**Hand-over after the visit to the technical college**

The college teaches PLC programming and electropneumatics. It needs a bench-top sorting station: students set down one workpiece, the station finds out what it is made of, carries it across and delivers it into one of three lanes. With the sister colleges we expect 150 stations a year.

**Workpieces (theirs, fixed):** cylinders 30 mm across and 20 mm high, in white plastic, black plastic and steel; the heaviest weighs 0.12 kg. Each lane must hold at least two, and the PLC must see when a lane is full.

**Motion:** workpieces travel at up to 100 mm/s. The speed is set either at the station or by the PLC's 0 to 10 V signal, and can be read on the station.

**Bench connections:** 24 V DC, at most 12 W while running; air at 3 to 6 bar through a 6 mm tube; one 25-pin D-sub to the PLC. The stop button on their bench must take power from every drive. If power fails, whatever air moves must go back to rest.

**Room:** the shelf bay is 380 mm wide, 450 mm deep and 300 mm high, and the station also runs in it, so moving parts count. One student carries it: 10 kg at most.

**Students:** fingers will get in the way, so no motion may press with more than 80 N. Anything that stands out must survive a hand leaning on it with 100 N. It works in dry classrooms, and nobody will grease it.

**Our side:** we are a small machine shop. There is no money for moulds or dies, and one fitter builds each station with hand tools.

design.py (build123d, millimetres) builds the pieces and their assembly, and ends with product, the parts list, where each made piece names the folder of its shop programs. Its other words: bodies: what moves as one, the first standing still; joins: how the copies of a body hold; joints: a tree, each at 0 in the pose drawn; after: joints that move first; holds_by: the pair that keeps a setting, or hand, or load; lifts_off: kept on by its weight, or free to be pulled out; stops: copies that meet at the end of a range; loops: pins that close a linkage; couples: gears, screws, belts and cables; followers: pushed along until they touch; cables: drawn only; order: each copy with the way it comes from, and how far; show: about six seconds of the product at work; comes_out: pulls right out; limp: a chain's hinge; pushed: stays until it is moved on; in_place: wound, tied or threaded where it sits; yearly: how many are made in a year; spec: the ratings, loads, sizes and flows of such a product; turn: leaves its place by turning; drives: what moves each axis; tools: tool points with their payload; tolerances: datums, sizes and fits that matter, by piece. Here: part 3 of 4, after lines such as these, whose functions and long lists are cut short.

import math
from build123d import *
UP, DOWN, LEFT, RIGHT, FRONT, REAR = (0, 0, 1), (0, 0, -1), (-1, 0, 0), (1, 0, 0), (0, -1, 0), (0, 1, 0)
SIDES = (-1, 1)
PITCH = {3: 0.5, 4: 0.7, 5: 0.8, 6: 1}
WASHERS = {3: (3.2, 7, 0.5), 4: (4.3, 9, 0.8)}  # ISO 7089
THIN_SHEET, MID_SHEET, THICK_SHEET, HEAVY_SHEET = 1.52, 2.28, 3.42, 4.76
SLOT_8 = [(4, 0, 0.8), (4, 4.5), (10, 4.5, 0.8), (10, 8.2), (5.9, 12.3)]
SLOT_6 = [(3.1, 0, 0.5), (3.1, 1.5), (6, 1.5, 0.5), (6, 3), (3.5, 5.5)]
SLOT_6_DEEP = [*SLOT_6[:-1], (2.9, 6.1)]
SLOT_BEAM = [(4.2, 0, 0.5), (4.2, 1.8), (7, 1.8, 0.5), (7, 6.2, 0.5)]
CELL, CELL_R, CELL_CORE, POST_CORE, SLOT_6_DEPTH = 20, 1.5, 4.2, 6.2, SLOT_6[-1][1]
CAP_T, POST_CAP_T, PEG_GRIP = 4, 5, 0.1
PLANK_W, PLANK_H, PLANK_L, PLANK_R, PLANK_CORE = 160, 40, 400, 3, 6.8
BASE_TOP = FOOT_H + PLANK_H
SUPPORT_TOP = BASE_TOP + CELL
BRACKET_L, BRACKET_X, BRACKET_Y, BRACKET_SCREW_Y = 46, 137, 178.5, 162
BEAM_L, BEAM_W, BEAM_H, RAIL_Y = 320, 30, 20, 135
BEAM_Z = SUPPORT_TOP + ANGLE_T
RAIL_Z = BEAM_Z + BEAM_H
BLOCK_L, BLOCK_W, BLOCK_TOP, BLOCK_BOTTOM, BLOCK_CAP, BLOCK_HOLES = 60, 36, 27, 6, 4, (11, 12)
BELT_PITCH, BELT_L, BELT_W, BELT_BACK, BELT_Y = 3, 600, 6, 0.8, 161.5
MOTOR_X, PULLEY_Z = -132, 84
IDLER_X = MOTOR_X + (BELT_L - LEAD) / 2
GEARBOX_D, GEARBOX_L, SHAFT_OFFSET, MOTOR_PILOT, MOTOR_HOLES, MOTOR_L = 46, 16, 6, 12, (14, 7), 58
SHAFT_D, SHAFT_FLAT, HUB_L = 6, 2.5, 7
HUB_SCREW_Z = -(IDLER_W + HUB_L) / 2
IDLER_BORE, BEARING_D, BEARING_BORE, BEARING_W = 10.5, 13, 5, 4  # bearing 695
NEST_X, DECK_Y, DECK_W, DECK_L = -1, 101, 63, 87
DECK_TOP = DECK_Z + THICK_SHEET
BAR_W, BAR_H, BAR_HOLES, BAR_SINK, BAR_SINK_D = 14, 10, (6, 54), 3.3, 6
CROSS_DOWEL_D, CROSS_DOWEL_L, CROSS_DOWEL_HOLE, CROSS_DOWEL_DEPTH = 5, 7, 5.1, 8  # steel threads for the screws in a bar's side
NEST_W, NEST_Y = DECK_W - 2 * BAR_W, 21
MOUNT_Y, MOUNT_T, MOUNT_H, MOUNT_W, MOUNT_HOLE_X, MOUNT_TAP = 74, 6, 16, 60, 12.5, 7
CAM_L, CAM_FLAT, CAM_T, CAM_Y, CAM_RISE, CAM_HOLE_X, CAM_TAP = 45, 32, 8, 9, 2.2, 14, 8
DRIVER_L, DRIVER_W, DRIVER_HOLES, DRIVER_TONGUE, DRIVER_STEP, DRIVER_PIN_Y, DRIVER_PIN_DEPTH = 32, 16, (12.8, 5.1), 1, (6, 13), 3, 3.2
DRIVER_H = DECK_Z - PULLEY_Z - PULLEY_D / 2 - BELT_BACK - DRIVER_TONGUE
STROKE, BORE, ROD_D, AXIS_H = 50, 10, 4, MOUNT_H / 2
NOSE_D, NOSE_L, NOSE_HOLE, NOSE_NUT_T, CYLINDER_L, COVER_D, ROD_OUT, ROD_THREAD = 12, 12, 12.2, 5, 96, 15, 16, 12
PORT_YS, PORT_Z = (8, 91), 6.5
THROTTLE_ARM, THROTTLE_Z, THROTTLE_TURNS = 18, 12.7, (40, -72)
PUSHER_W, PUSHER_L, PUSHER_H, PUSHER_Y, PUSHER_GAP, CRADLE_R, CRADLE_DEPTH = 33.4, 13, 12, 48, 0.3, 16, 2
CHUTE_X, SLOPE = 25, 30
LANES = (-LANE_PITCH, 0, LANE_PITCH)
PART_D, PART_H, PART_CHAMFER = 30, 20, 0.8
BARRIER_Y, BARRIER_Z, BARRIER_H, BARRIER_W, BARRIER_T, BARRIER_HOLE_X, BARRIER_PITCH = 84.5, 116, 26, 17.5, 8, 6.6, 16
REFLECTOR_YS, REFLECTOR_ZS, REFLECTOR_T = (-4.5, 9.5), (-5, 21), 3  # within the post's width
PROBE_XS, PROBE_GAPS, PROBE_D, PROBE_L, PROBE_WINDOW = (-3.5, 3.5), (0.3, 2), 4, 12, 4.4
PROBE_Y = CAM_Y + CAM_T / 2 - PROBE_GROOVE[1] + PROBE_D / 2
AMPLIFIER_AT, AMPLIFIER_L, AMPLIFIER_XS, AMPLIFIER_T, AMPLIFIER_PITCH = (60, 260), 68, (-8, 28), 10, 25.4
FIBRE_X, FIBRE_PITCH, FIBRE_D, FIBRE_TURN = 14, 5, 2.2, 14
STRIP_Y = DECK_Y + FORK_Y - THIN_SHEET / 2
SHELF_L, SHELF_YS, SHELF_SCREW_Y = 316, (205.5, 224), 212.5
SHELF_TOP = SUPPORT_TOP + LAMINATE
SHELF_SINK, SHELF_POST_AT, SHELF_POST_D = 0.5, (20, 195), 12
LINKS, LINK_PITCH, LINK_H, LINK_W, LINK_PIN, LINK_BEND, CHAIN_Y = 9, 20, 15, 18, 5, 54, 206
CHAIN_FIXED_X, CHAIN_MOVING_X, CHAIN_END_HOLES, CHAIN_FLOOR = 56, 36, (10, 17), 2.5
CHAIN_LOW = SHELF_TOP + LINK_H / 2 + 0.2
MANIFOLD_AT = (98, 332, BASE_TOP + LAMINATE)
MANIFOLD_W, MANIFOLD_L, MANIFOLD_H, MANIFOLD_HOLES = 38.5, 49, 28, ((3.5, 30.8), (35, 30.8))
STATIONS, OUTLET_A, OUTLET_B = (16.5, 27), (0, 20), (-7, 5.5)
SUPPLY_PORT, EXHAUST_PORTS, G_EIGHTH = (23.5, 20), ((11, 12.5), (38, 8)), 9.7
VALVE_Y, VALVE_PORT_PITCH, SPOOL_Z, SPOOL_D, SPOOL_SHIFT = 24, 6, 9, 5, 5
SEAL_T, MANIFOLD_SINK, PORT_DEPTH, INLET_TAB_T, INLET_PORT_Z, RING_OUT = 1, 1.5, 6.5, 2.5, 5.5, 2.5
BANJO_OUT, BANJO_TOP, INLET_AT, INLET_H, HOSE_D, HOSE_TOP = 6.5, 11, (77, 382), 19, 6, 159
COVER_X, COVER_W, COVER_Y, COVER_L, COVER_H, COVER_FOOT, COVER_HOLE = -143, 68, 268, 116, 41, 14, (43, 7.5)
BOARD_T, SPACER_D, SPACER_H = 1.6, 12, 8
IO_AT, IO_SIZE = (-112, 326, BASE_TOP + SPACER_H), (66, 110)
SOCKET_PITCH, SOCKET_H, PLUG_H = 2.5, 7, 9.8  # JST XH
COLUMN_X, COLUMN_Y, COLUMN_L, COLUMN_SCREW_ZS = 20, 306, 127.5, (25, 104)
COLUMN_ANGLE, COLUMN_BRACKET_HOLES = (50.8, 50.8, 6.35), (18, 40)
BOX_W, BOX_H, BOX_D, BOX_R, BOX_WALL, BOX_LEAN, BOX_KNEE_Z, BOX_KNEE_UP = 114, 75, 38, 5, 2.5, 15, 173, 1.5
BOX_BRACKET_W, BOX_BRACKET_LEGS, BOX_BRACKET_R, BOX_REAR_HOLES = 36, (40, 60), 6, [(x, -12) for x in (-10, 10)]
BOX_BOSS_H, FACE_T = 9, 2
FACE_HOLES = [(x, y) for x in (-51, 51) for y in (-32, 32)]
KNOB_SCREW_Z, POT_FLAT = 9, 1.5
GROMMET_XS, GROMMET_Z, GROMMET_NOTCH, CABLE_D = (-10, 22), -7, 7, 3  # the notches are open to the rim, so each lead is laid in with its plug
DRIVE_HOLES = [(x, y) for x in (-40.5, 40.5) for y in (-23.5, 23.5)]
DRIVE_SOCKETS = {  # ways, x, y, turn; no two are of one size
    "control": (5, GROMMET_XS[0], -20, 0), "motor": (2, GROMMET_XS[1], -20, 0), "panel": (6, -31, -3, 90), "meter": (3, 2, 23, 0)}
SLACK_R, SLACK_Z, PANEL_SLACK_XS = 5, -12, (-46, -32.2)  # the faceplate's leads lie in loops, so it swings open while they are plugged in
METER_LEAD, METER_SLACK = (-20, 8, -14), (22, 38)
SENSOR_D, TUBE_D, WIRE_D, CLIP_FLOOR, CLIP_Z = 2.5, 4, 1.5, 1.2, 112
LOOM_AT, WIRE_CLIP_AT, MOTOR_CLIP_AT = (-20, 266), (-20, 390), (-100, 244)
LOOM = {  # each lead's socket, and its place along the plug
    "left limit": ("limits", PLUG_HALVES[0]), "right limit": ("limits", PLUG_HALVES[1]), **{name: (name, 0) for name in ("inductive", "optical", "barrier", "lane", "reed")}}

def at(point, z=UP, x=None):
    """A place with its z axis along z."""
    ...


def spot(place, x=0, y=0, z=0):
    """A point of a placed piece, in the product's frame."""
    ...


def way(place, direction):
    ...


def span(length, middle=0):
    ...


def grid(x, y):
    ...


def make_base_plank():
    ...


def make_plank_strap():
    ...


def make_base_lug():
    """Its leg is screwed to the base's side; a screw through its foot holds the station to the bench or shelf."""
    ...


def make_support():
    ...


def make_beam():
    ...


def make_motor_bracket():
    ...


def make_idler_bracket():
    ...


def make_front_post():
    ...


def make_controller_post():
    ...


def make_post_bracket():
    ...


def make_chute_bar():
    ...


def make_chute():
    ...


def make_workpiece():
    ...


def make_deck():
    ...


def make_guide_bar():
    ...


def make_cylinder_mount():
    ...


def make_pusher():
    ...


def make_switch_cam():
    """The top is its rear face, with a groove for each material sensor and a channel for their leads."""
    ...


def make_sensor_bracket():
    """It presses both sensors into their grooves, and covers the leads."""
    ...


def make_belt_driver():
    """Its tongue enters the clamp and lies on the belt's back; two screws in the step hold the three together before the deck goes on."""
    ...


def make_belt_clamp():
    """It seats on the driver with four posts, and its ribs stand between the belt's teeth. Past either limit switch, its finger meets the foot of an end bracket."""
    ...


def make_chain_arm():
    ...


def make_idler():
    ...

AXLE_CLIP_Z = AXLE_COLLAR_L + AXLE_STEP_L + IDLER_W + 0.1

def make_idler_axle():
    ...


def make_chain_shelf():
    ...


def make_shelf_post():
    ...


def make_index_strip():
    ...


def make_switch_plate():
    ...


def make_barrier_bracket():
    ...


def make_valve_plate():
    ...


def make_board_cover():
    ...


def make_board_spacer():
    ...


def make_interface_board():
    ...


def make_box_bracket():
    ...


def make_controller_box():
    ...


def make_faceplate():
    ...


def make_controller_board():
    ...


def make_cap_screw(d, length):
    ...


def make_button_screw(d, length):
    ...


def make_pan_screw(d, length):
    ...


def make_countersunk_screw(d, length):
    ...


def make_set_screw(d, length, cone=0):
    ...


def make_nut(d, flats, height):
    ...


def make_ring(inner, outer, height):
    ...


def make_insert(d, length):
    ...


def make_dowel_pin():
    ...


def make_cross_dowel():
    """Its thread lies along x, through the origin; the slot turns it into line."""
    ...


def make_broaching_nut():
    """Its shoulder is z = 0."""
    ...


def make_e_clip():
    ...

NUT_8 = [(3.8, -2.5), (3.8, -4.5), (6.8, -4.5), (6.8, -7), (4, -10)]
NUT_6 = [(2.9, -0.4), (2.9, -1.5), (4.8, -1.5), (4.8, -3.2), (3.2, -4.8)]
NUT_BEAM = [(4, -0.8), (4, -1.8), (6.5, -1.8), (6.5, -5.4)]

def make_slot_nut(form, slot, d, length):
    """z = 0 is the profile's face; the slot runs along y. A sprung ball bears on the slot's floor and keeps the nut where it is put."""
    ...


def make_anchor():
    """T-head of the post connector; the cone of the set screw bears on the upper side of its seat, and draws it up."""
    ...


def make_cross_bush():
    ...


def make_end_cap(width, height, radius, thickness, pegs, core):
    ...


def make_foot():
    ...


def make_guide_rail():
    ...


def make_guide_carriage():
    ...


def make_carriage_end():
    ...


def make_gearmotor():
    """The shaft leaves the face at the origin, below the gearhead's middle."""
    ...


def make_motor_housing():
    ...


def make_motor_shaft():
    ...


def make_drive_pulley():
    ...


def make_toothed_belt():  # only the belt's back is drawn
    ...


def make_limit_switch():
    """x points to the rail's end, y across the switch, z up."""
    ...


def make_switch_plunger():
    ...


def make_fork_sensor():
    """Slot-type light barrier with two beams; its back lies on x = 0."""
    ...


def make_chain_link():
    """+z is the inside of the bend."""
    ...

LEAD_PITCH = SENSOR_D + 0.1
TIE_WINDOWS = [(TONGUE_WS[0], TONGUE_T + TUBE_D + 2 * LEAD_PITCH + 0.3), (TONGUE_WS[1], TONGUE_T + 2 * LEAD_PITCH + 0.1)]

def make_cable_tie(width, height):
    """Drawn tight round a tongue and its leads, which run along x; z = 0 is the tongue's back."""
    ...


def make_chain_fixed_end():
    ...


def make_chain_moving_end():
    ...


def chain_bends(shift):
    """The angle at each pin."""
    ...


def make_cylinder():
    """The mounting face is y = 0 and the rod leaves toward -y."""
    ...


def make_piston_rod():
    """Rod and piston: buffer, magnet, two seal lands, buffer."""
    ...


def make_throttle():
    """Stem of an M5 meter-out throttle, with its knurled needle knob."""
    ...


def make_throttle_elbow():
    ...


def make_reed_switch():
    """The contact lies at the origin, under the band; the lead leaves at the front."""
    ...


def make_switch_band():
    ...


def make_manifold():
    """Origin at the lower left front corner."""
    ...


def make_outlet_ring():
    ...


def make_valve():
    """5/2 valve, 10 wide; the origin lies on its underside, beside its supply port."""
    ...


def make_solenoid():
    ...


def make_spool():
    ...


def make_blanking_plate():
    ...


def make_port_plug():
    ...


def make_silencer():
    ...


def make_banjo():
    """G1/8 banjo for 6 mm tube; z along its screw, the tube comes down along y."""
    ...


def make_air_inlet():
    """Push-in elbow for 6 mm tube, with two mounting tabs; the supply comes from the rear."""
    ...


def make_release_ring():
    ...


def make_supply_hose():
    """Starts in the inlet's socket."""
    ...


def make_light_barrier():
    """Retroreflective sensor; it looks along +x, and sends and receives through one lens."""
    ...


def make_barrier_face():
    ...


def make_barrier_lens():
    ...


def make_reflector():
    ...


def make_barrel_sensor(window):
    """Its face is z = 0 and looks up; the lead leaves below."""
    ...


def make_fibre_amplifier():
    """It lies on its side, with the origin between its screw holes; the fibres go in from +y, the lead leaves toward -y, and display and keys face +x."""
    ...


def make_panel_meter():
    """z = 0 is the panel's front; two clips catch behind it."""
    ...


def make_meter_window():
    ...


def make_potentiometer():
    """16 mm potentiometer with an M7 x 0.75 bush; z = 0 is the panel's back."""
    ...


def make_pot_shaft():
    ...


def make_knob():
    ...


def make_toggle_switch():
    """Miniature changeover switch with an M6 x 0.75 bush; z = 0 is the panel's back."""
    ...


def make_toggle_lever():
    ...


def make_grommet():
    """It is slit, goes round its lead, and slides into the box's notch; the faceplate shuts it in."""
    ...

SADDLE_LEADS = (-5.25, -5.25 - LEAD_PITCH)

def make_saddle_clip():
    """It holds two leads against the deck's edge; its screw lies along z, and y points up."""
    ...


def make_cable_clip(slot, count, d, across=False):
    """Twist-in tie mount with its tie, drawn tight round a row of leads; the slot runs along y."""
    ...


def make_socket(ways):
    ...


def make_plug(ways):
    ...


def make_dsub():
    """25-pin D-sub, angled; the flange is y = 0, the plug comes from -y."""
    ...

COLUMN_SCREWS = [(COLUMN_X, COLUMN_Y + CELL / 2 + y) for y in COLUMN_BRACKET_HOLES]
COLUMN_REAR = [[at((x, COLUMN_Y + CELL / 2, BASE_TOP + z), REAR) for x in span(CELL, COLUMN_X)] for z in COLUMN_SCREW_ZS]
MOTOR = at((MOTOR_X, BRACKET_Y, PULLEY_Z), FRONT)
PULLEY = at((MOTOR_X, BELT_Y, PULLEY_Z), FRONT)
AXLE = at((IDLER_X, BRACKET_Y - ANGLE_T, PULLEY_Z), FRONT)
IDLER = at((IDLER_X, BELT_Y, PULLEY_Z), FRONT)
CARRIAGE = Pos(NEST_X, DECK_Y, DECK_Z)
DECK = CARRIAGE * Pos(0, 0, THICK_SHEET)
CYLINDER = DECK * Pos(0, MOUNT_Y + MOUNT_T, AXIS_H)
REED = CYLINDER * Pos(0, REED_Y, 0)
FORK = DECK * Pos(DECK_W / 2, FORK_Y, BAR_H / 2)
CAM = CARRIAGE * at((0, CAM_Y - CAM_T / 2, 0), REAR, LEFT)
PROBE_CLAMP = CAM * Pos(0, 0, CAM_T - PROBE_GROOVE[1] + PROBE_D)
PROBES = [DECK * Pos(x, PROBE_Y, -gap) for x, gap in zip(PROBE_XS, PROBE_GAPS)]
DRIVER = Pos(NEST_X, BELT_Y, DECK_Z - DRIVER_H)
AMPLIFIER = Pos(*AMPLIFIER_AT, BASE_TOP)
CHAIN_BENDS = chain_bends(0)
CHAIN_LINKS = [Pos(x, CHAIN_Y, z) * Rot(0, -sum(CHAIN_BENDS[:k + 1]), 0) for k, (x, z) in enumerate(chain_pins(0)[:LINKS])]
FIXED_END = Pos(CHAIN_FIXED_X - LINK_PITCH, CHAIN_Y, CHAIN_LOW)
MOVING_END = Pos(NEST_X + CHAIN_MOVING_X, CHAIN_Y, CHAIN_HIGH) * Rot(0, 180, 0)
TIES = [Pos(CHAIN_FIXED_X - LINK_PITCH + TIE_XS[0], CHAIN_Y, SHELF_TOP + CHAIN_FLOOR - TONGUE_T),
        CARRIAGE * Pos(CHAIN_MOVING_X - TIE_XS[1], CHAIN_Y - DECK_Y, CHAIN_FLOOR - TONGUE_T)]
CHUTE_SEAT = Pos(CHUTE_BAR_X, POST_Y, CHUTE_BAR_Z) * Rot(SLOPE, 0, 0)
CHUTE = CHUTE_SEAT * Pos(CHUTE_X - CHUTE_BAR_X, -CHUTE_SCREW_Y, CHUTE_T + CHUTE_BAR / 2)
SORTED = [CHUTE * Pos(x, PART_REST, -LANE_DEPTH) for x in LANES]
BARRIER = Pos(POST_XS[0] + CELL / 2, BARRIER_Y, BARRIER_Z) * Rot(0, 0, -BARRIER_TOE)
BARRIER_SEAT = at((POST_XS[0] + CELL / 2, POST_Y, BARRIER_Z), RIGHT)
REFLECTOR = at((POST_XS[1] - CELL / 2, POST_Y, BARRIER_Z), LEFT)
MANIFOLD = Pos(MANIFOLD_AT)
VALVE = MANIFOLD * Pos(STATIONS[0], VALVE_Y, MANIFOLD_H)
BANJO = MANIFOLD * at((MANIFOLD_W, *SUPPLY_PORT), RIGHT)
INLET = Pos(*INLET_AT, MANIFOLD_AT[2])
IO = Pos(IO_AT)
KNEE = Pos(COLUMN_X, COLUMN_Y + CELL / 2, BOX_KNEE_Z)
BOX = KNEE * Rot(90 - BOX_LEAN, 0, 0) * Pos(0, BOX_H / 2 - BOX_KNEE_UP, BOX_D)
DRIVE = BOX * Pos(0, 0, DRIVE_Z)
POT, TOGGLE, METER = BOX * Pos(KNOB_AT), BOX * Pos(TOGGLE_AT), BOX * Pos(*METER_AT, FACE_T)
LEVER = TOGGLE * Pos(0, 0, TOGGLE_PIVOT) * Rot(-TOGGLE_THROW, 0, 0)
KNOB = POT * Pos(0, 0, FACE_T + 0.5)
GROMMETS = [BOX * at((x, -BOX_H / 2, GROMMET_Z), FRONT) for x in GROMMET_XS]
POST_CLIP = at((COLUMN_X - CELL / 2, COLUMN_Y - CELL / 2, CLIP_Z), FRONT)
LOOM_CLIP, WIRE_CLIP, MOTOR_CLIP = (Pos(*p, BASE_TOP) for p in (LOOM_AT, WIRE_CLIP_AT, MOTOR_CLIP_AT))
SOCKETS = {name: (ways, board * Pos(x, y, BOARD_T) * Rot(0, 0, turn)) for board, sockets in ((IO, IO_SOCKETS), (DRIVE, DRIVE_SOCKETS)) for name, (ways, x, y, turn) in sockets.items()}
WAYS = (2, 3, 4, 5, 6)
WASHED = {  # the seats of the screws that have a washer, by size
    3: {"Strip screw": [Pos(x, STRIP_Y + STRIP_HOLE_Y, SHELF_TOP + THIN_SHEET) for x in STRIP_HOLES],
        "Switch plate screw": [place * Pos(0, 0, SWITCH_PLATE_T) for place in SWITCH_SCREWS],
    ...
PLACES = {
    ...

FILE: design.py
    "Post bracket foot screw": [Pos(*p, BASE_TOP + COLUMN_ANGLE[2]) for p in COLUMN_SCREWS],
    "Box bracket screw": [place * Pos(0, 0, HEAVY_SHEET) for place in COLUMN_REAR[1]],
    "Box insert M4": [*[BOX * Pos(p) for p in FACE_HOLES], *[BOX * at((*p, -BOX_D), DOWN) for p in BOX_REAR_HOLES]],
    "Box insert M3": [DRIVE * Pos(p) for p in DRIVE_HOLES],
    "Box screw": [BOX * at((*p, -BOX_D - HEAVY_SHEET), DOWN) for p in BOX_REAR_HOLES],
    "Controller board screw": [DRIVE * Pos(*p, BOARD_T) for p in DRIVE_HOLES],
    "Faceplate screw": [BOX * Pos(*p, FACE_T) for p in FACE_HOLES],
    "Grommet": GROMMETS,
    "Base clip": [WIRE_CLIP, MOTOR_CLIP],
    **{f"{kind} {ways} way": [place for n, place in SOCKETS.values() if n == ways] for kind in ("Socket", "Plug") for ways in WAYS},
}


def placed(name, piece):
    return [place * piece for place in PLACES[name]]


if __name__ == "__main__":
    assembly = Compound(children=[
        *placed("Base plank", make_base_plank()),  # Base plank
        *placed("Base cap", make_end_cap(PLANK_W / 2, PLANK_H, PLANK_R, CAP_T, span(2 * CELL), PLANK_CORE)),  # Base cap
        *placed("Plank strap", make_plank_strap()),  # Plank strap
        *placed("Strap screw", make_button_screw(5, 12)),  # Strap screw
        *placed("Foot", make_foot()),  # Foot
        *placed("Foot screw", make_button_screw(5, 12)),  # Foot screw
        *placed("Base lug", make_base_lug()),  # Base lug
        *placed("Lug screw", make_button_screw(5, 12)),  # Lug screw
        *placed("Base nut M5", make_slot_nut(NUT_8, SLOT_8, 5, 16)),  # Base nut M5
        *placed("Base nut M4", make_slot_nut(NUT_8, SLOT_8, 4, 16)),  # Base nut M4
        *placed("Base nut M3", make_slot_nut(NUT_8, SLOT_8, 3, 16)),  # Base nut M3
        *placed("Support", make_support()),  # Support
        *placed("Support screw", make_button_screw(5, 30)),  # Support screw
        *placed("Support nut", make_slot_nut(NUT_6, SLOT_6_DEEP, 4, 10)),  # Support nut
        *placed("Support cap", make_end_cap(2 * CELL, CELL, CELL_R, CAP_T, span(CELL), CELL_CORE)),  # Support cap
        Pos(-BRACKET_X, BRACKET_Y, SUPPORT_TOP) * Rot(0, 0, 180) * make_motor_bracket(),  # Motor bracket-1
        Pos(BRACKET_X, BRACKET_Y, SUPPORT_TOP) * Rot(0, 0, 180) * make_idler_bracket(),  # Idler bracket-1
        *placed("Bracket screw", make_button_screw(4, 10)),  # Bracket screw
        *placed("Washer M3", make_ring(*WASHERS[3])),  # Washer M3
        *placed("Washer M4", make_ring(*WASHERS[4])),  # Washer M4
        *placed("Broaching nut", make_broaching_nut()),  # Broaching nut
        at((0, RAIL_Y, BEAM_Z + BEAM_H / 2), RIGHT) * make_beam(),  # Beam-1
        Pos(0, RAIL_Y, RAIL_Z) * make_guide_rail(),  # Guide rail-1
        *placed("Rail screw", make_cap_screw(4, 40)),  # Rail screw
        Pos(0, 0, SUPPORT_TOP) * make_chain_shelf(),  # Chain shelf-1
        *placed("Shelf screw", make_countersunk_screw(4, 8)),  # Shelf screw
        at((*SHELF_POST_AT, SUPPORT_TOP), DOWN) * make_shelf_post(),  # Shelf post-1
        Pos(*SHELF_POST_AT, SHELF_TOP) * make_button_screw(5, 35),  # Shelf post screw-1
        Pos(0, STRIP_Y, SHELF_TOP) * make_index_strip(),  # Index strip-1
        *placed("Strip screw", make_button_screw(3, 8)),  # Strip screw

        MOTOR * make_gearmotor(),  # Gearmotor-1
        MOTOR * make_motor_housing(),  # Motor housing-1
        MOTOR * make_motor_shaft(),  # Motor shaft-1
        *placed("Motor screw", make_cap_screw(3, 8)),  # Motor screw
        PULLEY * make_drive_pulley(),  # Drive pulley-1
        PULLEY * at((0, SHAFT_FLAT + 4, HUB_SCREW_Z), REAR) * make_set_screw(3, 4),  # Pulley set screw-1
        AXLE * make_idler_axle(),  # Idler axle-1
        IDLER * make_idler(),  # Idler-1
        *placed("Bearing inner ring", make_ring(BEARING_BORE, 7.6, BEARING_W)),  # Bearing inner ring
        *placed("Bearing outer ring", make_ring(7.7, BEARING_D, BEARING_W)),  # Bearing outer ring
        AXLE * Pos(0, 0, AXLE_CLIP_Z) * make_e_clip(),  # Axle clip-1
        *placed("Axle screw", make_cap_screw(4, 10)),  # Axle screw
        at(((MOTOR_X + IDLER_X) / 2, BELT_Y, PULLEY_Z), FRONT) * make_toothed_belt(),  # Toothed belt-1
        *placed("Beam nut", make_slot_nut(NUT_BEAM, SLOT_BEAM, 3, 10)),  # Beam nut
        *placed("Switch plate", make_switch_plate()),  # Switch plate
        *placed("Switch plate screw", make_cap_screw(3, 10)),  # Switch plate screw
        *placed("Limit switch", make_limit_switch()),  # Limit switch
        *placed("Switch plunger", make_switch_plunger()),  # Switch plunger
        *placed("Switch screw", make_button_screw(3, 14)),  # Switch screw

        Pos(NEST_X, RAIL_Y, RAIL_Z) * make_guide_carriage(),  # Guide carriage-1
        *placed("Carriage end", make_carriage_end()),  # Carriage end
        CARRIAGE * make_deck(),  # Deck-1
        *placed("Deck screw", make_countersunk_screw(4, 10)),  # Deck screw
        *placed("Stop pin", make_dowel_pin()),  # Stop pin
        *placed("Mount pin", make_dowel_pin()),  # Mount pin
        CAM * make_switch_cam(),  # Switch cam-1
        *placed("Cam screw", make_countersunk_screw(3, 10)),  # Cam screw
        PROBES[0] * make_barrel_sensor(3.4),  # Inductive sensor-1
        PROBES[1] * make_barrel_sensor(2.6),  # Optical sensor-1
        PROBE_CLAMP * make_sensor_bracket(),  # Sensor bracket-1
        *placed("Sensor screw", make_countersunk_screw(3, 10)),  # Sensor screw
        DRIVER * make_belt_driver(),  # Belt driver-1
        DRIVER * Pos(0, DRIVER_PIN_Y, DRIVER_H - DRIVER_PIN_DEPTH) * make_dowel_pin(),  # Driver pin-1
        DRIVER * make_belt_clamp(),  # Belt clamp-1
        *placed("Driver screw", make_cap_screw(3, 20)),  # Driver screw
        *placed("Clamp screw", make_countersunk_screw(3, 35)),  # Clamp screw
        *placed("Guide bar", make_guide_bar()),  # Guide bar
        *placed("Bar screw", make_button_screw(3, 10)),  # Bar screw
        *placed("Cross dowel", make_cross_dowel()),  # Cross dowel
        *placed("Saddle clip", make_saddle_clip()),  # Saddle clip
        *placed("Saddle screw", make_button_screw(3, 12)),  # Saddle screw
        CARRIAGE * Pos(0, 0, -THICK_SHEET) * make_chain_arm(),  # Chain arm-1
        DECK * at((0, MOUNT_Y + MOUNT_T, 0), FRONT) * make_cylinder_mount(),  # Cylinder mount-1
        *placed("Mount screw", make_button_screw(3, 12)),  # Mount screw
        CYLINDER * make_cylinder(),  # Cylinder-1
        CYLINDER * make_piston_rod(),  # Piston rod-1
        CYLINDER * at((0, -MOUNT_T, 0), FRONT) * make_nut(NOSE_D, 17, NOSE_NUT_T),  # Nose nut-1
        DECK * at((0, PUSHER_Y + PUSHER_L, AXIS_H), REAR) * make_nut(ROD_D, 7, 2),  # Rod nut-1
        DECK * Pos(0, PUSHER_Y, PUSHER_GAP) * make_pusher(),  # Pusher-1
        *placed("Throttle", make_throttle()),  # Throttle
        *placed("Throttle elbow", make_throttle_elbow()),  # Throttle elbow
        REED * make_reed_switch(),  # Reed switch-1
        REED * make_switch_band(),  # Switch band-1
        FORK * make_fork_sensor(),  # Fork sensor-1
        *placed("Fork screw", make_cap_screw(3, 16)),  # Fork screw
        FIXED_END * make_chain_fixed_end(),  # Chain fixed end-1
        *placed("Chain link", make_chain_link()),  # Chain link
        MOVING_END * make_chain_moving_end(),  # Chain moving end-1
        *placed("Chain screw", make_countersunk_screw(3, 8)),  # Chain screw
        *placed("Arm screw", make_countersunk_screw(3, 6)),  # Arm screw
        TIES[0] * make_cable_tie(*TIE_WINDOWS[0]),  # Fixed end tie-1
        TIES[1] * make_cable_tie(*TIE_WINDOWS[1]),  # Moving end tie-1

        *placed("Front post", make_front_post()),  # Front post
        *placed("Post anchor", make_anchor()),  # Post anchor
        *placed("Cross bush", make_cross_bush()),  # Cross bush
        *placed("Anchor screw", make_set_screw(6, 8, 2.2)),  # Anchor screw
        *placed("Post cap", make_end_cap(CELL, CELL, CELL_R, POST_CAP_T, (0,), POST_CORE)),  # Post cap
        *placed("Post nut", make_slot_nut(NUT_6, SLOT_6, 3, 10)),  # Post nut
        CHUTE_SEAT * make_chute_bar(),  # Chute bar-1
        *placed("Chute bar screw", make_cap_screw(3, 20)),  # Chute bar screw
        CHUTE * make_chute(),  # Chute-1
        *placed("Chute screw", make_countersunk_screw(4, 16)),  # Chute screw
        BARRIER * make_barrier_bracket(),  # Barrier bracket-1
        BARRIER_SEAT * Pos(0, 0, THIN_SHEET) * make_button_screw(3, 6),  # Barrier bracket screw-1
        BARRIER * make_light_barrier(),  # Light barrier-1
        BARRIER * make_barrier_face(),  # Barrier face-1
        BARRIER * make_barrier_lens(),  # Barrier lens-1
        *placed("Barrier screw", make_cap_screw(3, 8)),  # Barrier screw
        REFLECTOR * make_reflector(),  # Reflector-1
        REFLECTOR * Pos(0, 0, REFLECTOR_T) * make_button_screw(3, 8),  # Reflector screw-1
        *placed("White workpiece", make_workpiece()),  # White workpiece
        SORTED[1] * make_workpiece(),  # Steel workpiece-1
        SORTED[2] * make_workpiece(),  # Black workpiece-1

        Pos(0, 0, BASE_TOP) * make_valve_plate(),  # Valve plate-1
        *placed("Valve plate screw", make_cap_screw(4, 12)),  # Valve plate screw
        MANIFOLD * make_manifold(),  # Manifold-1
        *placed("Manifold screw", make_cap_screw(3, 30)),  # Manifold screw
        VALVE * make_valve(),  # Valve-1
        VALVE * make_solenoid(),  # Solenoid-1
        VALVE * Pos(0, 0, SPOOL_Z) * make_spool(),  # Spool-1
        MANIFOLD * Pos(STATIONS[1], VALVE_Y, MANIFOLD_H) * make_blanking_plate(),  # Blanking plate-1
        *placed("Outlet ring", make_outlet_ring()),  # Outlet ring
        *placed("Port plug", make_port_plug()),  # Port plug
        *placed("Silencer", make_silencer()),  # Silencer
        BANJO * make_ring(G_EIGHTH + 0.1, 13.4, SEAL_T),  # Sealing ring-1
        BANJO * make_banjo(),  # Banjo-1
        INLET * make_air_inlet(),  # Air inlet-1
        INLET * Pos(0, 0, INLET_H) * make_release_ring(),  # Release ring-1
        *placed("Inlet screw", make_button_screw(3, 6)),  # Inlet screw
        INLET * make_supply_hose(),  # Supply hose-1

        AMPLIFIER * make_fibre_amplifier(),  # Fibre amplifier-1
        *placed("Amplifier screw", make_cap_screw(3, 20)),  # Amplifier screw
        *placed("Board spacer", make_board_spacer()),  # Board spacer
        IO * make_interface_board(),  # Interface board-1
        IO * Pos(-IO_SIZE[0] / 2, 0, BOARD_T) * Rot(0, 0, -90) * make_dsub(),  # PLC connector-1
        *placed("Board screw", make_cap_screw(4, 20)),  # Board screw
        Pos(COVER_X, COVER_Y, BASE_TOP) * make_board_cover(),  # Board cover-1
        *placed("Cover screw", make_cap_screw(4, 12)),  # Cover screw
        *placed("Socket 2 way", make_socket(2)),  # Socket 2 way
        *placed("Socket 3 way", make_socket(3)),  # Socket 3 way
        *placed("Socket 4 way", make_socket(4)),  # Socket 4 way
        *placed("Socket 5 way", make_socket(5)),  # Socket 5 way
        *placed("Socket 6 way", make_socket(6)),  # Socket 6 way
        *placed("Plug 2 way", make_plug(2)),  # Plug 2 way
        *placed("Plug 3 way", make_plug(3)),  # Plug 3 way
        *placed("Plug 4 way", make_plug(4)),  # Plug 4 way
        *placed("Plug 5 way", make_plug(5)),  # Plug 5 way
        *placed("Plug 6 way", make_plug(6)),  # Plug 6 way

        Pos(COLUMN_X, COLUMN_Y, BASE_TOP) * make_controller_post(),  # Controller post-1
        *placed("Controller post nut", make_slot_nut(NUT_6, SLOT_6_DEEP, 4, 10)),  # Controller post nut
        Pos(COLUMN_X, COLUMN_Y + CELL / 2, BASE_TOP) * make_post_bracket(),  # Post bracket-1
        *placed("Post bracket foot screw", make_button_screw(5, 16)),  # Post bracket foot screw
        *placed("Post bracket screw", make_button_screw(4, 12)),  # Post bracket screw

        POST_CLIP * make_cable_clip(SLOT_6, 2, CABLE_D),  # Post clip-1
        *placed("Base clip", make_cable_clip(SLOT_8, 1, CABLE_D, across=True)),  # Base clip
        LOOM_CLIP * make_cable_clip(SLOT_8, len(LOOM), SENSOR_D),  # Loom clip-1
        KNEE * make_box_bracket(),  # Box bracket-1
        *placed("Box bracket screw", make_button_screw(4, 10)),  # Box bracket screw
        BOX * make_controller_box(),  # Controller box-1
        *placed("Box insert M4", make_insert(4, 6)),  # Box insert M4
        *placed("Box insert M3", make_insert(3, 4)),  # Box insert M3
        *placed("Box screw", make_button_screw(4, 10)),  # Box screw
        *placed("Grommet", make_grommet()),  # Grommet
        DRIVE * make_controller_board(),  # Controller board-1
        *placed("Controller board screw", make_button_screw(3, 6)),  # Controller board screw
        BOX * make_faceplate(),  # Faceplate-1
        *placed("Faceplate screw", make_pan_screw(4, 8)),  # Faceplate screw
        METER * make_panel_meter(),  # Panel meter-1
        METER * make_meter_window(),  # Meter window-1
        POT * make_potentiometer(),  # Potentiometer-1
        POT * make_pot_shaft(),  # Potentiometer shaft-1
        POT * Pos(0, 0, FACE_T) * make_nut(7, 10, 2),  # Potentiometer nut-1
        KNOB * make_knob(),  # Knob-1
        KNOB * at((0, POT_FLAT + 6, KNOB_SCREW_Z), REAR) * make_set_screw(3, 6),  # Knob set screw-1
        TOGGLE * make_toggle_switch(),  # Toggle switch-1
        LEVER * make_toggle_lever(),  # Toggle lever-1
        TOGGLE * Pos(0, 0, FACE_T) * make_nut(6, 8, 1.8),  # Toggle nut-1
    ])


# ---------------------------------------------------------------- product

def every(*names):
    return [f"{name}-{k + 1}" for name in names for k in range(len(PLACES.get(name, [0])))]


def put(copies, towards=None, travel=40):
    """A step of the assembly; copies are a list, or the name of a piece."""
    step = {"put": every(copies) if isinstance(copies, str) else copies}
    return {**step, "from": list(towards), "travel": travel} if towards else step


def screw_in(name, towards):
    """The steps for a set of screws with their washers."""
    d = next(d for d, screws in WASHED.items() if name in screws)
    owners = [screw for screw, seats in WASHED[d].items() for _ in seats]
    return [put([washer for washer, owner in zip(every(f"Washer M{d}"), owners) if owner == name], towards, 10), put(name, towards)]


def made(name, material, finish, **more):
    return {name: {"folder": name.lower().replace(" ", "_"), "material": material, "finish": finish, **more}}


def standard(size, *names, finish="zinc steel"):
    return {name: {"bought": size, "finish": finish} for name in names}


def bought(name, what, material, finish, **more):
    return {name: {"bought": what, "material": material, "finish": finish, **more}}


def thread(d, start, end, male=False, pitch=None):
    return {"male": male, "d": d, "pitch": pitch or PITCH[d], "from": list(start), "to": list(end)}


def slot_nut(name, slot, form, d):
    return bought(name, f"slot nut with spring ball, slot {slot}, M{d}", "mild steel S235", "zinc steel", threads=[thread(d, (0, 0, form[0][1]), (0, 0, form[-1][1]))])


def plugged(name):
    """The copy of the socket, and that of the plug, on a lead."""
    ways = SOCKETS[name][0]
    number = [key for key, (n, _) in SOCKETS.items() if n == ways].index(name) + 1
    return f"Socket {ways} way-{number}", f"Plug {ways} way-{number}"


PROFILE, PLATE, SHEET, STAINLESS, HPL, POM = "aluminium 6063-T6", "aluminium 6061-T6", "aluminium 5052-H32", "stainless steel 304", "phenolic laminate", "acetal (POM)"
BLACK, WHITE, CREAM, LIGHT_GREY = "#161618 plastic", "#f4f4f2 plastic", "#e6e0cf plastic", "#c4c0b8 plastic"
GUIDE = "linear guide size 15, aluminium rail 320 with plain-bearing carriage"
GEARMOTOR = "DC gear motor 24 V 6 W, 30:1, 100 rpm, 0.3 Nm, suppressed by chokes and capacitors"
AIR_CYLINDER = "air cylinder ISO 6432, double-acting, bore 10, stroke 50, magnetic piston"
TERMINAL = "valve terminal, 2 stations, one 5/2 solenoid valve 24 V 1 W with spring return"
MICROSWITCH = "microswitch V3, changeover, gold contacts 0.1 A, pin plunger, with lead"
CHAIN = "cable chain 15 x 18, pitch 20, snap-open"
INLET_FITTING = "push-in elbow for 6 mm tube, with mounting tabs"
TOGGLE_SWITCH = "miniature toggle switch, changeover, gold contacts"
LIGHT_BARRIER = "retroreflective sensor 24 V 20 mA, PNP, polarised, coaxial optics"
LOCKED = ", thread lock"
G_PITCH = 0.907  # G1/8
G_MALE = [thread(G_EIGHTH, (0, 0, 0), (0, 0, -5), True, G_PITCH)]

PIECES = {
    **made("Base plank", PROFILE, "aluminium"),
    **made("Plank strap", "galvanised steel DX51D", "zinc steel"),
    **made("Base lug", STAINLESS, "stainless steel"),
    **made("Support", PROFILE, "aluminium"),
    **made("Beam", PROFILE, "aluminium"),
    **made("Motor bracket", PROFILE, "aluminium"),
    **made("Idler bracket", PROFILE, "aluminium"),
    **made("Chain shelf", HPL, LIGHT_GREY),
    **made("Shelf post", PLATE, "aluminium"),
    **made("Index strip", STAINLESS, "stainless steel"),
    **made("Idler", PLATE, "aluminium"),
    **made("Idler axle", "stainless steel 303", "stainless steel"),
    **made("Switch plate", PLATE, "aluminium"),
    **made("Deck", PLATE, "aluminium"),
    **made("Switch cam", POM, BLACK),
    **made("Belt driver", PLATE, "aluminium"),
    **made("Belt clamp", PLATE, "aluminium"),
    **made("Guide bar", HPL, "#8b7766 plastic"),
    **made("Chain arm", PLATE, "aluminium"),
    **made("Cylinder mount", PLATE, "aluminium"),
    **made("Pusher", POM, "#2c2c2e plastic"),
    **made("Front post", PROFILE, "aluminium"),
    **made("Chute bar", PLATE, "aluminium"),
    **made("Chute", PLATE, "aluminium"),
    **made("Barrier bracket", STAINLESS, "stainless steel"),
    **made("Sensor bracket", STAINLESS, "stainless steel"),
    **made("White workpiece", POM, WHITE, folder="plastic_workpiece"),
    **made("Black workpiece", POM, BLACK, folder="plastic_workpiece"),
    **made("Steel workpiece", "stainless steel 303", "stainless steel"),
    **made("Valve plate", HPL, LIGHT_GREY),
    **made("Board spacer", POM, WHITE),
    **made("Interface board", "FR4", "green plastic"),
    **made("Board cover", SHEET, "aluminium"),
    **made("Controller post", PROFILE, "aluminium"),
    **made("Post bracket", PROFILE, "aluminium"),
    **made("Box bracket", SHEET, "aluminium"),
    **made("Controller box", "PA12", "#98a2b0 plastic"),
    **made("Controller board", "FR4", "green plastic"),
    **made("Faceplate", HPL, LIGHT_GREY),

    **standard("ISO7380 M5x12", "Strap screw", "Lug screw"),
    **standard("ISO7380 M5x12" + LOCKED, "Foot screw"),
    **standard("ISO7380 M5x16", "Post bracket foot screw"),
    **standard("ISO7380 M5x30", "Support screw"),
    **standard("ISO7380 M5x35", "Shelf post screw"),
    **standard("ISO7380 M4x10", "Bracket screw", "Box bracket screw", "Box screw"),
    **standard("ISO7380 M4x12", "Post bracket screw"),
    **standard("ISO7380 M3x6", "Barrier bracket screw", "Inlet screw", "Controller board screw"),
    **standard("ISO7380 M3x8", "Strip screw", "Reflector screw"),
    **standard("ISO7380 M3x12", "Saddle screw"),
    **standard("ISO7380 M3x12" + LOCKED, "Mount screw"),
    **standard("ISO7380 M3x14", "Switch screw"),
    **standard("ISO4762 M4x40", "Rail screw"),
    **standard("ISO4762 M4x20", "Board screw"),
    **standard("ISO4762 M4x12", "Valve plate screw", "Cover screw"),
    **standard("ISO4762 M4x10" + LOCKED, "Axle screw"),
    **standard("ISO4762 M3x30", "Manifold screw"),
    **standard("ISO4762 M3x20", "Chute bar screw", "Driver screw", "Amplifier screw"),
    **standard("ISO4762 M3x16", "Fork screw"),
    **standard("ISO7380 M3x10", "Bar screw", finish="blackened steel"),
    **standard("ISO4762 M3x10", "Switch plate screw"),
    **standard("ISO4762 M3x8", "Barrier screw"),
    **standard("ISO4762 M3x8" + LOCKED, "Motor screw"),
    **standard("ISO10642 M4x16", "Chute screw"),
    **standard("ISO10642 M4x10" + LOCKED, "Deck screw"),
    **standard("ISO10642 M4x8", "Shelf screw"),
    **standard("ISO10642 M3x35" + LOCKED, "Clamp screw"),
    **standard("ISO10642 M3x10", "Cam screw", "Sensor screw"),
    **standard("ISO10642 M3x8", "Chain screw"),
    **standard("ISO10642 M3x6" + LOCKED, "Arm screw"),
    **standard("ISO7045 M4x8", "Faceplate screw"),
    **standard("ISO4026 M3x4" + LOCKED, "Pulley set screw"),
    **standard("ISO4026 M3x6", "Knob set screw"),
    **standard("ISO4035 M4", "Rod nut"),
    **standard("ISO7089 M3", "Washer M3"),
    **standard("ISO7089 M4", "Washer M4"),
    **standard("ISO2338 3x6", "Stop pin", "Mount pin", "Driver pin", finish="stainless steel"),
    **standard("DIN6799 4", "Axle clip"),
    **standard("BEARING 695", "Bearing inner ring", "Bearing outer ring", finish="steel"),
    **standard("INSERT M4x6", "Box insert M4", finish="brass"),
    **standard("INSERT M3x4", "Box insert M3", finish="brass"),
    **slot_nut("Base nut M5", 8, NUT_8, 5),
    **slot_nut("Base nut M4", 8, NUT_8, 4),
    **slot_nut("Base nut M3", 8, NUT_8, 3),
    **slot_nut("Support nut", 6, NUT_6, 4),
    **slot_nut("Controller post nut", 6, NUT_6, 4),
    **slot_nut("Post nut", 6, NUT_6, 3),
    **slot_nut("Beam nut", "8 shallow", NUT_BEAM, 3),
    **bought("Broaching nut", "broaching nut M3, knurled, for laminate", "mild steel S235", "zinc steel", threads=[thread(3, (0, 0, 1.5), (0, 0, -1.5))]),
    **bought("Cross dowel", "cross dowel M3, 5 x 7", "mild steel S235", "zinc steel", threads=[thread(3, (-CROSS_DOWEL_D / 2, 0, 0), (CROSS_DOWEL_D / 2, 0, 0))]),
    **bought("Base cap", "profile end cap 80 x 40", "PA6-GF30", BLACK),
    **bought("Support cap", "profile end cap 40 x 20", "PA6-GF30", BLACK),
    **bought("Post cap", "profile end cap 20 x 20", "PA6-GF30", BLACK),
    **bought("Foot", "rubber foot 20 x 20 x 6, screw-on, with a steel washer moulded in", "rubber", "black rubber"),
    **bought("Post anchor", "profile connector, T-head anchor for slot 8", "mild steel S235", "zinc steel"),
    **bought("Cross bush", "profile connector, cross bush 15", "mild steel S235", "zinc steel", threads=[thread(6, (0, -8.6, 0), (0, -3.1, 0))]),
    **bought("Anchor screw", "cone-point set screw M6 x 8", "bolt steel 23MnB4", "zinc steel", threads=[thread(6, (0, 0, 0), (0, 0, -5.8), True)]),
    **bought("Guide rail", GUIDE, PROFILE, "aluminium"),
    **bought("Guide carriage", GUIDE, PROFILE, "aluminium", threads=[thread(4, (*p, BLOCK_TOP), (*p, BLOCK_TOP - 8)) for p in grid(*BLOCK_HOLES)]),
    **bought("Carriage end", GUIDE, POM, BLACK),
    **bought("Gearmotor", GEARMOTOR, "zinc", "#77797a paint", grams=120, threads=[thread(3, (x, MOTOR_HOLES[1], 0), (x, MOTOR_HOLES[1], -6)) for x in span(2 * MOTOR_HOLES[0])]),
    **bought("Motor housing", GEARMOTOR, "steel DC01", "black paint", grams=110),
    **bought("Motor shaft", GEARMOTOR, "hardened shaft steel", "steel", grams=16),
    **bought("Drive pulley", "timing pulley AT3, 20 teeth, bore 6", PLATE, "aluminium", threads=[thread(3, (0, 3, HUB_SCREW_Z), (0, 7, HUB_SCREW_Z))]),
    **bought("Toothed belt", "timing belt AT3 x 600, 3 mm pitch, 6 wide, polyurethane with steel cords", "TPU", "black rubber"),
    **bought("Limit switch", MICROSWITCH, "PBT-GF30", CREAM, grams=6),
    **bought("Switch plunger", MICROSWITCH, POM, BLACK),
    **bought("Fork sensor", "slot-type photoelectric sensor 24 V 20 mA, slot 5, two channels 3.5 apart, PNP, light-on and dark-on", "PBT-GF30", BLACK, grams=4),
    **bought("Cylinder", AIR_CYLINDER, STAINLESS, "stainless steel", grams=42,
             threads=[thread(NOSE_D, (0, 0, 0), (0, -NOSE_L, 0), True, 1.25), *[thread(5, (0, y, PORT_Z), (0, y, 2.5)) for y in PORT_YS]]),
    **bought("Piston rod", AIR_CYLINDER, STAINLESS, "chrome", grams=14, threads=[thread(ROD_D, (0, -ROD_OUT, 0), (0, -ROD_OUT - ROD_THREAD, 0), True)]),
    **bought("Nose nut", "cylinder nose nut M12 x 1.25", "mild steel S235", "zinc steel", threads=[thread(NOSE_D, (0, 0, 0), (0, 0, NOSE_NUT_T), pitch=1.25)]),
    **bought("Throttle", "one-way flow control valve M5, meter-out, for 4 mm tube", "brass C360", "nickel", threads=[thread(5, (0, 0, 0), (0, 0, -3), True)]),
    **bought("Throttle elbow", "one-way flow control valve M5, meter-out, for 4 mm tube", "PBT-GF30", "#dcdad4 plastic"),
    **bought("Reed switch", "cylinder reed switch 24 V with band clamp", "PA6", BLACK),
    **bought("Switch band", "cylinder reed switch 24 V with band clamp", STAINLESS, "stainless steel", flexible=True),
    **bought("Chain link", f"{CHAIN}, link", "PA6-GF30", BLACK),
    **bought("Chain fixed end", f"{CHAIN}, end bracket with pins", "PA6-GF30", BLACK),
    **bought("Chain moving end", f"{CHAIN}, end bracket with eyes", "PA6-GF30", BLACK),
    **bought("Light barrier", LIGHT_BARRIER, "ABS", "#2f7fc4 plastic", grams=8,
             threads=[thread(3, (BARRIER_HOLE_X, 0, z), (BARRIER_HOLE_X, BARRIER_T, z)) for z in span(BARRIER_PITCH)]),
    **bought("Barrier face", LIGHT_BARRIER, "ABS", "#1c1216 plastic"),
    **bought("Barrier lens", LIGHT_BARRIER, "acrylic", "#3a1016 plastic"),
    **bought("Reflector", "prism reflector 14 x 26", "acrylic", "#d8d4d0 plastic"),
    **bought("Inductive sensor", "inductive proximity sensor 24 V 10 mA, PNP, barrel 4, flush, range 1.5", STAINLESS, "stainless steel", grams=1),
    **bought("Optical sensor", "diffuse fibre-optic head, barrel 4, range 1 to 10, with twin fibre 2 x 1.25 for cable chains, bend radius 4, and sleeves 2.2", STAINLESS, "stainless steel", grams=1),
    **bought("Fibre amplifier", "fibre-optic amplifier 24 V 40 mA, two PNP outputs with taught thresholds, with lead", "PC", BLACK, grams=25),
    **bought("Manifold", TERMINAL, PLATE, "aluminium", threads=[
        *[thread(G_EIGHTH, (MANIFOLD_W, *p), (MANIFOLD_W - PORT_DEPTH, *p), pitch=G_PITCH) for p in (SUPPLY_PORT, *EXHAUST_PORTS)],
        *[thread(G_EIGHTH, (0, *p), (PORT_DEPTH, *p), pitch=G_PITCH) for p in EXHAUST_PORTS]]),
    **bought("Valve", TERMINAL, "aluminium A380", "#e9e6dc paint"),
    **bought("Solenoid", TERMINAL, "PBT-GF30", "#b4b4b2 plastic", grams=12),
    **bought("Spool", TERMINAL, PLATE, "aluminium"),
    **bought("Blanking plate", TERMINAL, "PBT-GF30", "#e9e6dc plastic"),
    **bought("Outlet ring", TERMINAL, POM, "#d9d3c4 plastic"),
    **bought("Port plug", "blanking plug G1/8 with seal", "brass C360", "nickel", threads=G_MALE),
    **bought("Silencer", "sintered silencer G1/8", "sintered bronze", "brass", threads=G_MALE),
    **bought("Sealing ring", "sealing washer G1/8, polyamide", "PA6", LIGHT_GREY),
    **bought("Banjo", "push-in banjo fitting G1/8 for 6 mm tube", "brass C360", "nickel", threads=G_MALE),
    **bought("Air inlet", INLET_FITTING, "PBT-GF30", BLACK),
    **bought("Release ring", INLET_FITTING, POM, "#2a3fa8 plastic"),
    **bought("Supply hose", "polyurethane air tube 6 x 4, 10 bar", "TPU", "black plastic", tube=HOSE_D, flexible=True),
    **bought("PLC connector", "D-sub plug, 25 pins, angled, with board locks, 3 A", "PBT-GF30", "zinc steel", grams=14),
    **{name: piece for ways in WAYS for kind, what in (("Socket", "header"), ("Plug", "crimp housing"))
       for name, piece in bought(f"{kind} {ways} way", f"JST XH {what}, {ways} way, 3 A", "PA6", WHITE).items()},
    **bought("Post clip", "twist-in tie mount for slot 6, with tie", "PA6", WHITE),
    **bought("Base clip", "twist-in tie mount for slot 8, with tie", "PA6", WHITE),
    **bought("Loom clip", "twist-in tie mount for slot 8, with tie", "PA6", WHITE),
    **bought("Fixed end tie", "cable tie 2.5 x 100", "PA6", BLACK, flexible=True),
    **bought("Moving end tie", "cable tie 2.5 x 100", "PA6", BLACK, flexible=True),
    **bought("Saddle clip", "screw-on cable clip for two 2.5 mm leads", "PA6", BLACK),
    **bought("Grommet", "slit rubber grommet, slide-in, for a 7 mm notch", "rubber", "light grey rubber"),
    **bought("Panel meter", "LED panel voltmeter 0 to 30 V, snap-in, 20 mA", "ABS", "#2b2c2e plastic", grams=30),
    **bought("Meter window", "LED panel voltmeter 0 to 30 V, snap-in, 20 mA", "acrylic", "#070708 plastic"),
    **bought("Potentiometer", "potentiometer 10k linear, 16 mm", "zinc", "zinc steel", grams=6, threads=[thread(7, (0, 0, 0), (0, 0, 6.5), True, 0.75)]),
    **bought("Potentiometer shaft", "potentiometer 10k linear, 16 mm", PLATE, "aluminium"),
    **bought("Potentiometer nut", "panel nut M7 x 0.75", "mild steel S235", "zinc steel", threads=[thread(7, (0, 0, 0), (0, 0, 2), pitch=0.75)]),
    **bought("Knob", "control knob 20 for a 6 mm shaft", "ABS", BLACK, threads=[thread(3, (0, 3, KNOB_SCREW_Z), (0, 8.5, KNOB_SCREW_Z))]),
    **bought("Toggle switch", TOGGLE_SWITCH, "PA6", "nickel", grams=4, threads=[thread(6, (0, 0, 0), (0, 0, 7), True, 0.75)]),
    **bought("Toggle lever", TOGGLE_SWITCH, "brass C360", "#c0281e plastic"),
    **bought("Toggle nut", "panel nut M6 x 0.75", "brass C360", "nickel", threads=[thread(6, (0, 0, 0), (0, 0, 1.8), pitch=0.75)]),
}

# The workpiece in the nest tips over the deck's edge and comes to rest against the first one in its lane.
LANE_SHIFT = CHUTE_X + LANES[0] - NEST_X
NEXT_IN_LANE = spot(SORTED[0], 0, PART_D + 0.1, 0.05)
TIP_REACH = (DECK_TOP - NEXT_IN_LANE[2]) / math.sin(math.radians(SLOPE))
TIP_AT = spot(DECK, 0, NEST_Y + TIP_REACH)
PART_SLIDE = round(TIP_AT[1] - NEXT_IN_LANE[1] - TIP_REACH * math.cos(math.radians(SLOPE)), 2)
PUSHER_IDLE = PUSHER_Y + CRADLE_DEPTH - NEST_Y - PART_D / 2


def run(start, end, speed=100):
    """The carriage's move in short steps, with the chain rolling along."""
    count = math.ceil(abs(end - start) / 3)
    shifts = [start + (end - start) * (k + 1) / count for k in range(count)]
    return [{"move": {"traverse": round(shift, 2), **{f"link {k + 1}": round(bend - CHAIN_BENDS[k], 3) for k, bend in enumerate(chain_bends(shift))}},
             "seconds": round(abs(end - start) / count / speed, 3), "steady": True} for shift in shifts]


FACE_OUT = way(BOX, UP)
FACE_IN = way(BOX, DOWN)
IN_CLIP = CLIP_FLOOR + CABLE_D / 2 + 0.1
LYING = BASE_TOP + CLIP_FLOOR + SENSOR_D / 2 + 0.1
HOSE_Z, LEAD_ZS = -3, (0.8, 3.5)  # in the chain, the hoses lie outside and two layers of leads inside the bend


def on(place, point, heading, body="frame"):
    """A point of a cable and its heading there, in a placed piece's coordinates."""
    return [body, spot(place, *point), way(place, heading)]


def via(point, heading, body="frame"):
    return on(Pos(), point, heading, body)


def backward(points):
    return [[body, point, tuple(-v for v in heading)] for body, point, heading in reversed(points)]


def into_plug(name, x=0):
    return on(SOCKETS[name][1], (x, -0.5, PLUG_H), DOWN)


def under_cover(name, along=0):
    """In at the cover's open side."""
    x, y, z = spot(SOCKETS[name][1], along, z=PLUG_H)
    return [via((x + 12, y, z + 12), LEFT), into_plug(name, along)]


def to_interface(name):
    """Through the loom's tie, along the base, and to its socket."""
    socket, along = LOOM[name]
    x = LOOM_AT[0] + (list(LOOM).index(name) - (len(LOOM) - 1) / 2) * (SENSOR_D + 0.1)
    ys = [LOOM_AT[1] - 5, LOOM_AT[1] + 3, *[y for y in [spot(SOCKETS[socket][1], along)[1] - 25] if y > LOOM_AT[1] + 10]]
    return [*[via((x, y, LYING), REAR) for y in ys], *under_cover(socket, along)]


def under_beam(name, *start):
    x, y, _ = start[-1][1]
    return [*start, via((x, y + 1, LYING + 18), DOWN), via((x, y + 20, LYING), REAR), *to_interface(name)]


def from_probe(k):
    """Down from a material sensor, out of the cam's left end, through both clips, and under the cylinder."""
    x, bottom, out = PROBE_XS[k], THICK_SHEET - PROBE_GAPS[k] - PROBE_L, -(DECK_W + LEAD_PITCH) / 2 - 0.05
    radius, side = 3 * SENSOR_D + k, SIDES[k] * LEAD_PITCH / 2
    low, high, tied = bottom - radius, THICK_SHEET + BAR_H / 2 + SADDLE_LEADS[k], CHAIN_FLOOR + LEAD_PITCH / 2 + 0.05
    return [on(CARRIAGE, point, heading, "carriage") for point, heading in (
        ((x, PROBE_Y, bottom), DOWN), ((x - radius, PROBE_Y, low), LEFT), ((-CAM_L / 2 - 1, PROBE_Y, low), LEFT), ((out - 0.3, PROBE_Y + 1.2 * side, low + 9.5), UP),
        ((out, PROBE_Y + 11, high), REAR), ((out, DECK_L, high), REAR), *[((along, CHAIN_Y - DECK_Y + side, tied), RIGHT) for along in (-14, 14)])]


def through_chain(y, z):
    """From the carriage's end of the chain to its fixed end."""
    return backward([on(place, (LINK_PITCH / 2, y, z), RIGHT, f"link {k + 1}") for k, place in enumerate(CHAIN_LINKS)])


def hose(throttle, rise, y, outlet):
    """From a throttle through the chain, round on the shelf, and into an outlet of the manifold."""
    turn_x, turn_y, z = spot(TIES[0])[0] - 3, SHELF_YS[1], CHAIN_LOW + HOSE_Z
    radius = turn_y - CHAIN_Y - y
    x = spot(outlet)[0]
    return [on(throttle, (THROTTLE_ARM, 0, THROTTLE_Z), RIGHT, "carriage"), *rise, *through_chain(y, HOSE_Z), via((turn_x, CHAIN_Y + y, z), LEFT),
            via((turn_x - radius, turn_y, z), REAR), via((turn_x, turn_y + radius, z), RIGHT), via((x - 40, turn_y + radius, z - 2), RIGHT),
            via((x, MANIFOLD_AT[1] - 35, spot(outlet)[2]), REAR), on(outlet, (0, 0, RING_OUT), DOWN)]


def through_ties(y, layer):
    """Through the carriage's tie, the chain and the fixed tie."""
    fixed, moving = (height - SENSOR_D / 2 - 0.1 - below * LEAD_PITCH for (_, height), below in zip(TIE_WINDOWS, (1 - layer, layer)))
    return [*[on(TIES[1], (x, y, moving), RIGHT, "carriage") for x in (-6, 2)], *through_chain(y, LEAD_ZS[layer]), *[on(TIES[0], (x, y, fixed), LEFT) for x in (2, -8)]]


def chain_lead(name, y, layer, *start):
    """From a sensor on the carriage, through the chain, and down from the shelf."""
    return [*start, *through_ties(y, layer), via((-10 + y - 7 * layer, SHELF_YS[1] + 6, SHELF_TOP + 1), (-0.25, 0.8, -0.55)), *to_interface(name)]


def fibre():
    """From the optical head through the chain, over the hoses, and round into the amplifier's ports."""
    end, z = AMPLIFIER_L / 2, AMPLIFIER_T / 2
    return [*from_probe(1), *through_ties(1.3, 1), via((5, SHELF_YS[1] + 3, SHELF_TOP + 10), REAR),
            *[on(AMPLIFIER, (FIBRE_X - across * FIBRE_TURN, end + along * FIBRE_TURN, z), heading) for across, along, heading in ((2, 0, REAR), (1, 1, RIGHT), (0, 0, FRONT))]]


def amplifier_lead():
    """From the amplifier, round under the shelf, and to the loom."""
    x, y, z = spot(AMPLIFIER, 0, -AMPLIFIER_L / 2, AMPLIFIER_T / 2)
    return [via((x, y, z), FRONT), via((x - 12, y - 12, z + 1), LEFT), via((LOOM_AT[0] + 24, y - 12, z + 1), LEFT), via((LOOM_AT[0], y + 12, z + 1), REAR), *to_interface("optical")]


def down_the_post(name, grommet, x):
    return [*backward([into_plug(name)]), on(grommet, (0, 0, -BOX_WALL - 1.2), UP), on(grommet, (0, 0, 3), UP),
            on(POST_CLIP, (2 * x, 22, IN_CLIP), (-0.1 * x, -1, 0)), *[on(POST_CLIP, (x, y, IN_CLIP), FRONT) for y in (3, -30)]]


def valve_wire(y):
    x, _, z = spot(SOCKETS["valve"][1], z=PLUG_H)
    return [on(VALVE, (-5, 31 + y, 26), LEFT), via((INLET_AT[0], WIRE_CLIP_AT[1] + y, 84), (-1, 0, -1)),
            *[on(WIRE_CLIP, (along, 0.6 * y, IN_CLIP), LEFT) for along in (30, -8)], via((x + 12, spot(SOCKETS["valve"][1])[1] + y, z + 10), LEFT), into_plug("valve", y)]


def panel_wire(start, y, along):
    """From the knob or the toggle down beside the plug, round along the box's left wall, and into the plug."""
    (wall, down), low = PANEL_SLACK_XS, SLACK_Z - 2 * SLACK_R
    _, plug_x, plug_y, _ = DRIVE_SOCKETS["panel"]
    return [start, *[on(BOX, point, heading) for point, heading in (
        ((down, y, low + SLACK_R), DOWN), ((down - SLACK_R, y, low), LEFT), ((wall, y, low), LEFT),
        ((wall, plug_y + along, SLACK_Z), RIGHT), ((plug_x - SLACK_R, plug_y + along, SLACK_Z), RIGHT))], into_plug("panel", along)]


def meter_wire(along):
    """From the meter's back, along the box's top wall, and round into its plug."""
    (x, y, z), (bend_y, turn_x) = METER_LEAD, METER_SLACK
    radius, low = SLACK_R + SOCKET_PITCH - along, z - SLACK_R
    high, plug_x = low + 2 * SLACK_R, DRIVE_SOCKETS["meter"][1]
    return [*[on(BOX, point, heading) for point, heading in (
        ((x + along, y, z), DOWN), ((x + along, y + SLACK_R, low), REAR), ((x + along, bend_y, low), REAR), ((x + along + radius, bend_y + radius, low), RIGHT),
        ((turn_x, bend_y + radius, low), RIGHT), ((turn_x, bend_y + radius, high), LEFT), ((plug_x + along + 2 * SLACK_R, bend_y + radius - 3, high + 1), (-1, -0.4, 0)))], into_plug("meter", along)]


def cable(d, finish, points):
    return {"d": d, "finish": finish, "through": points}
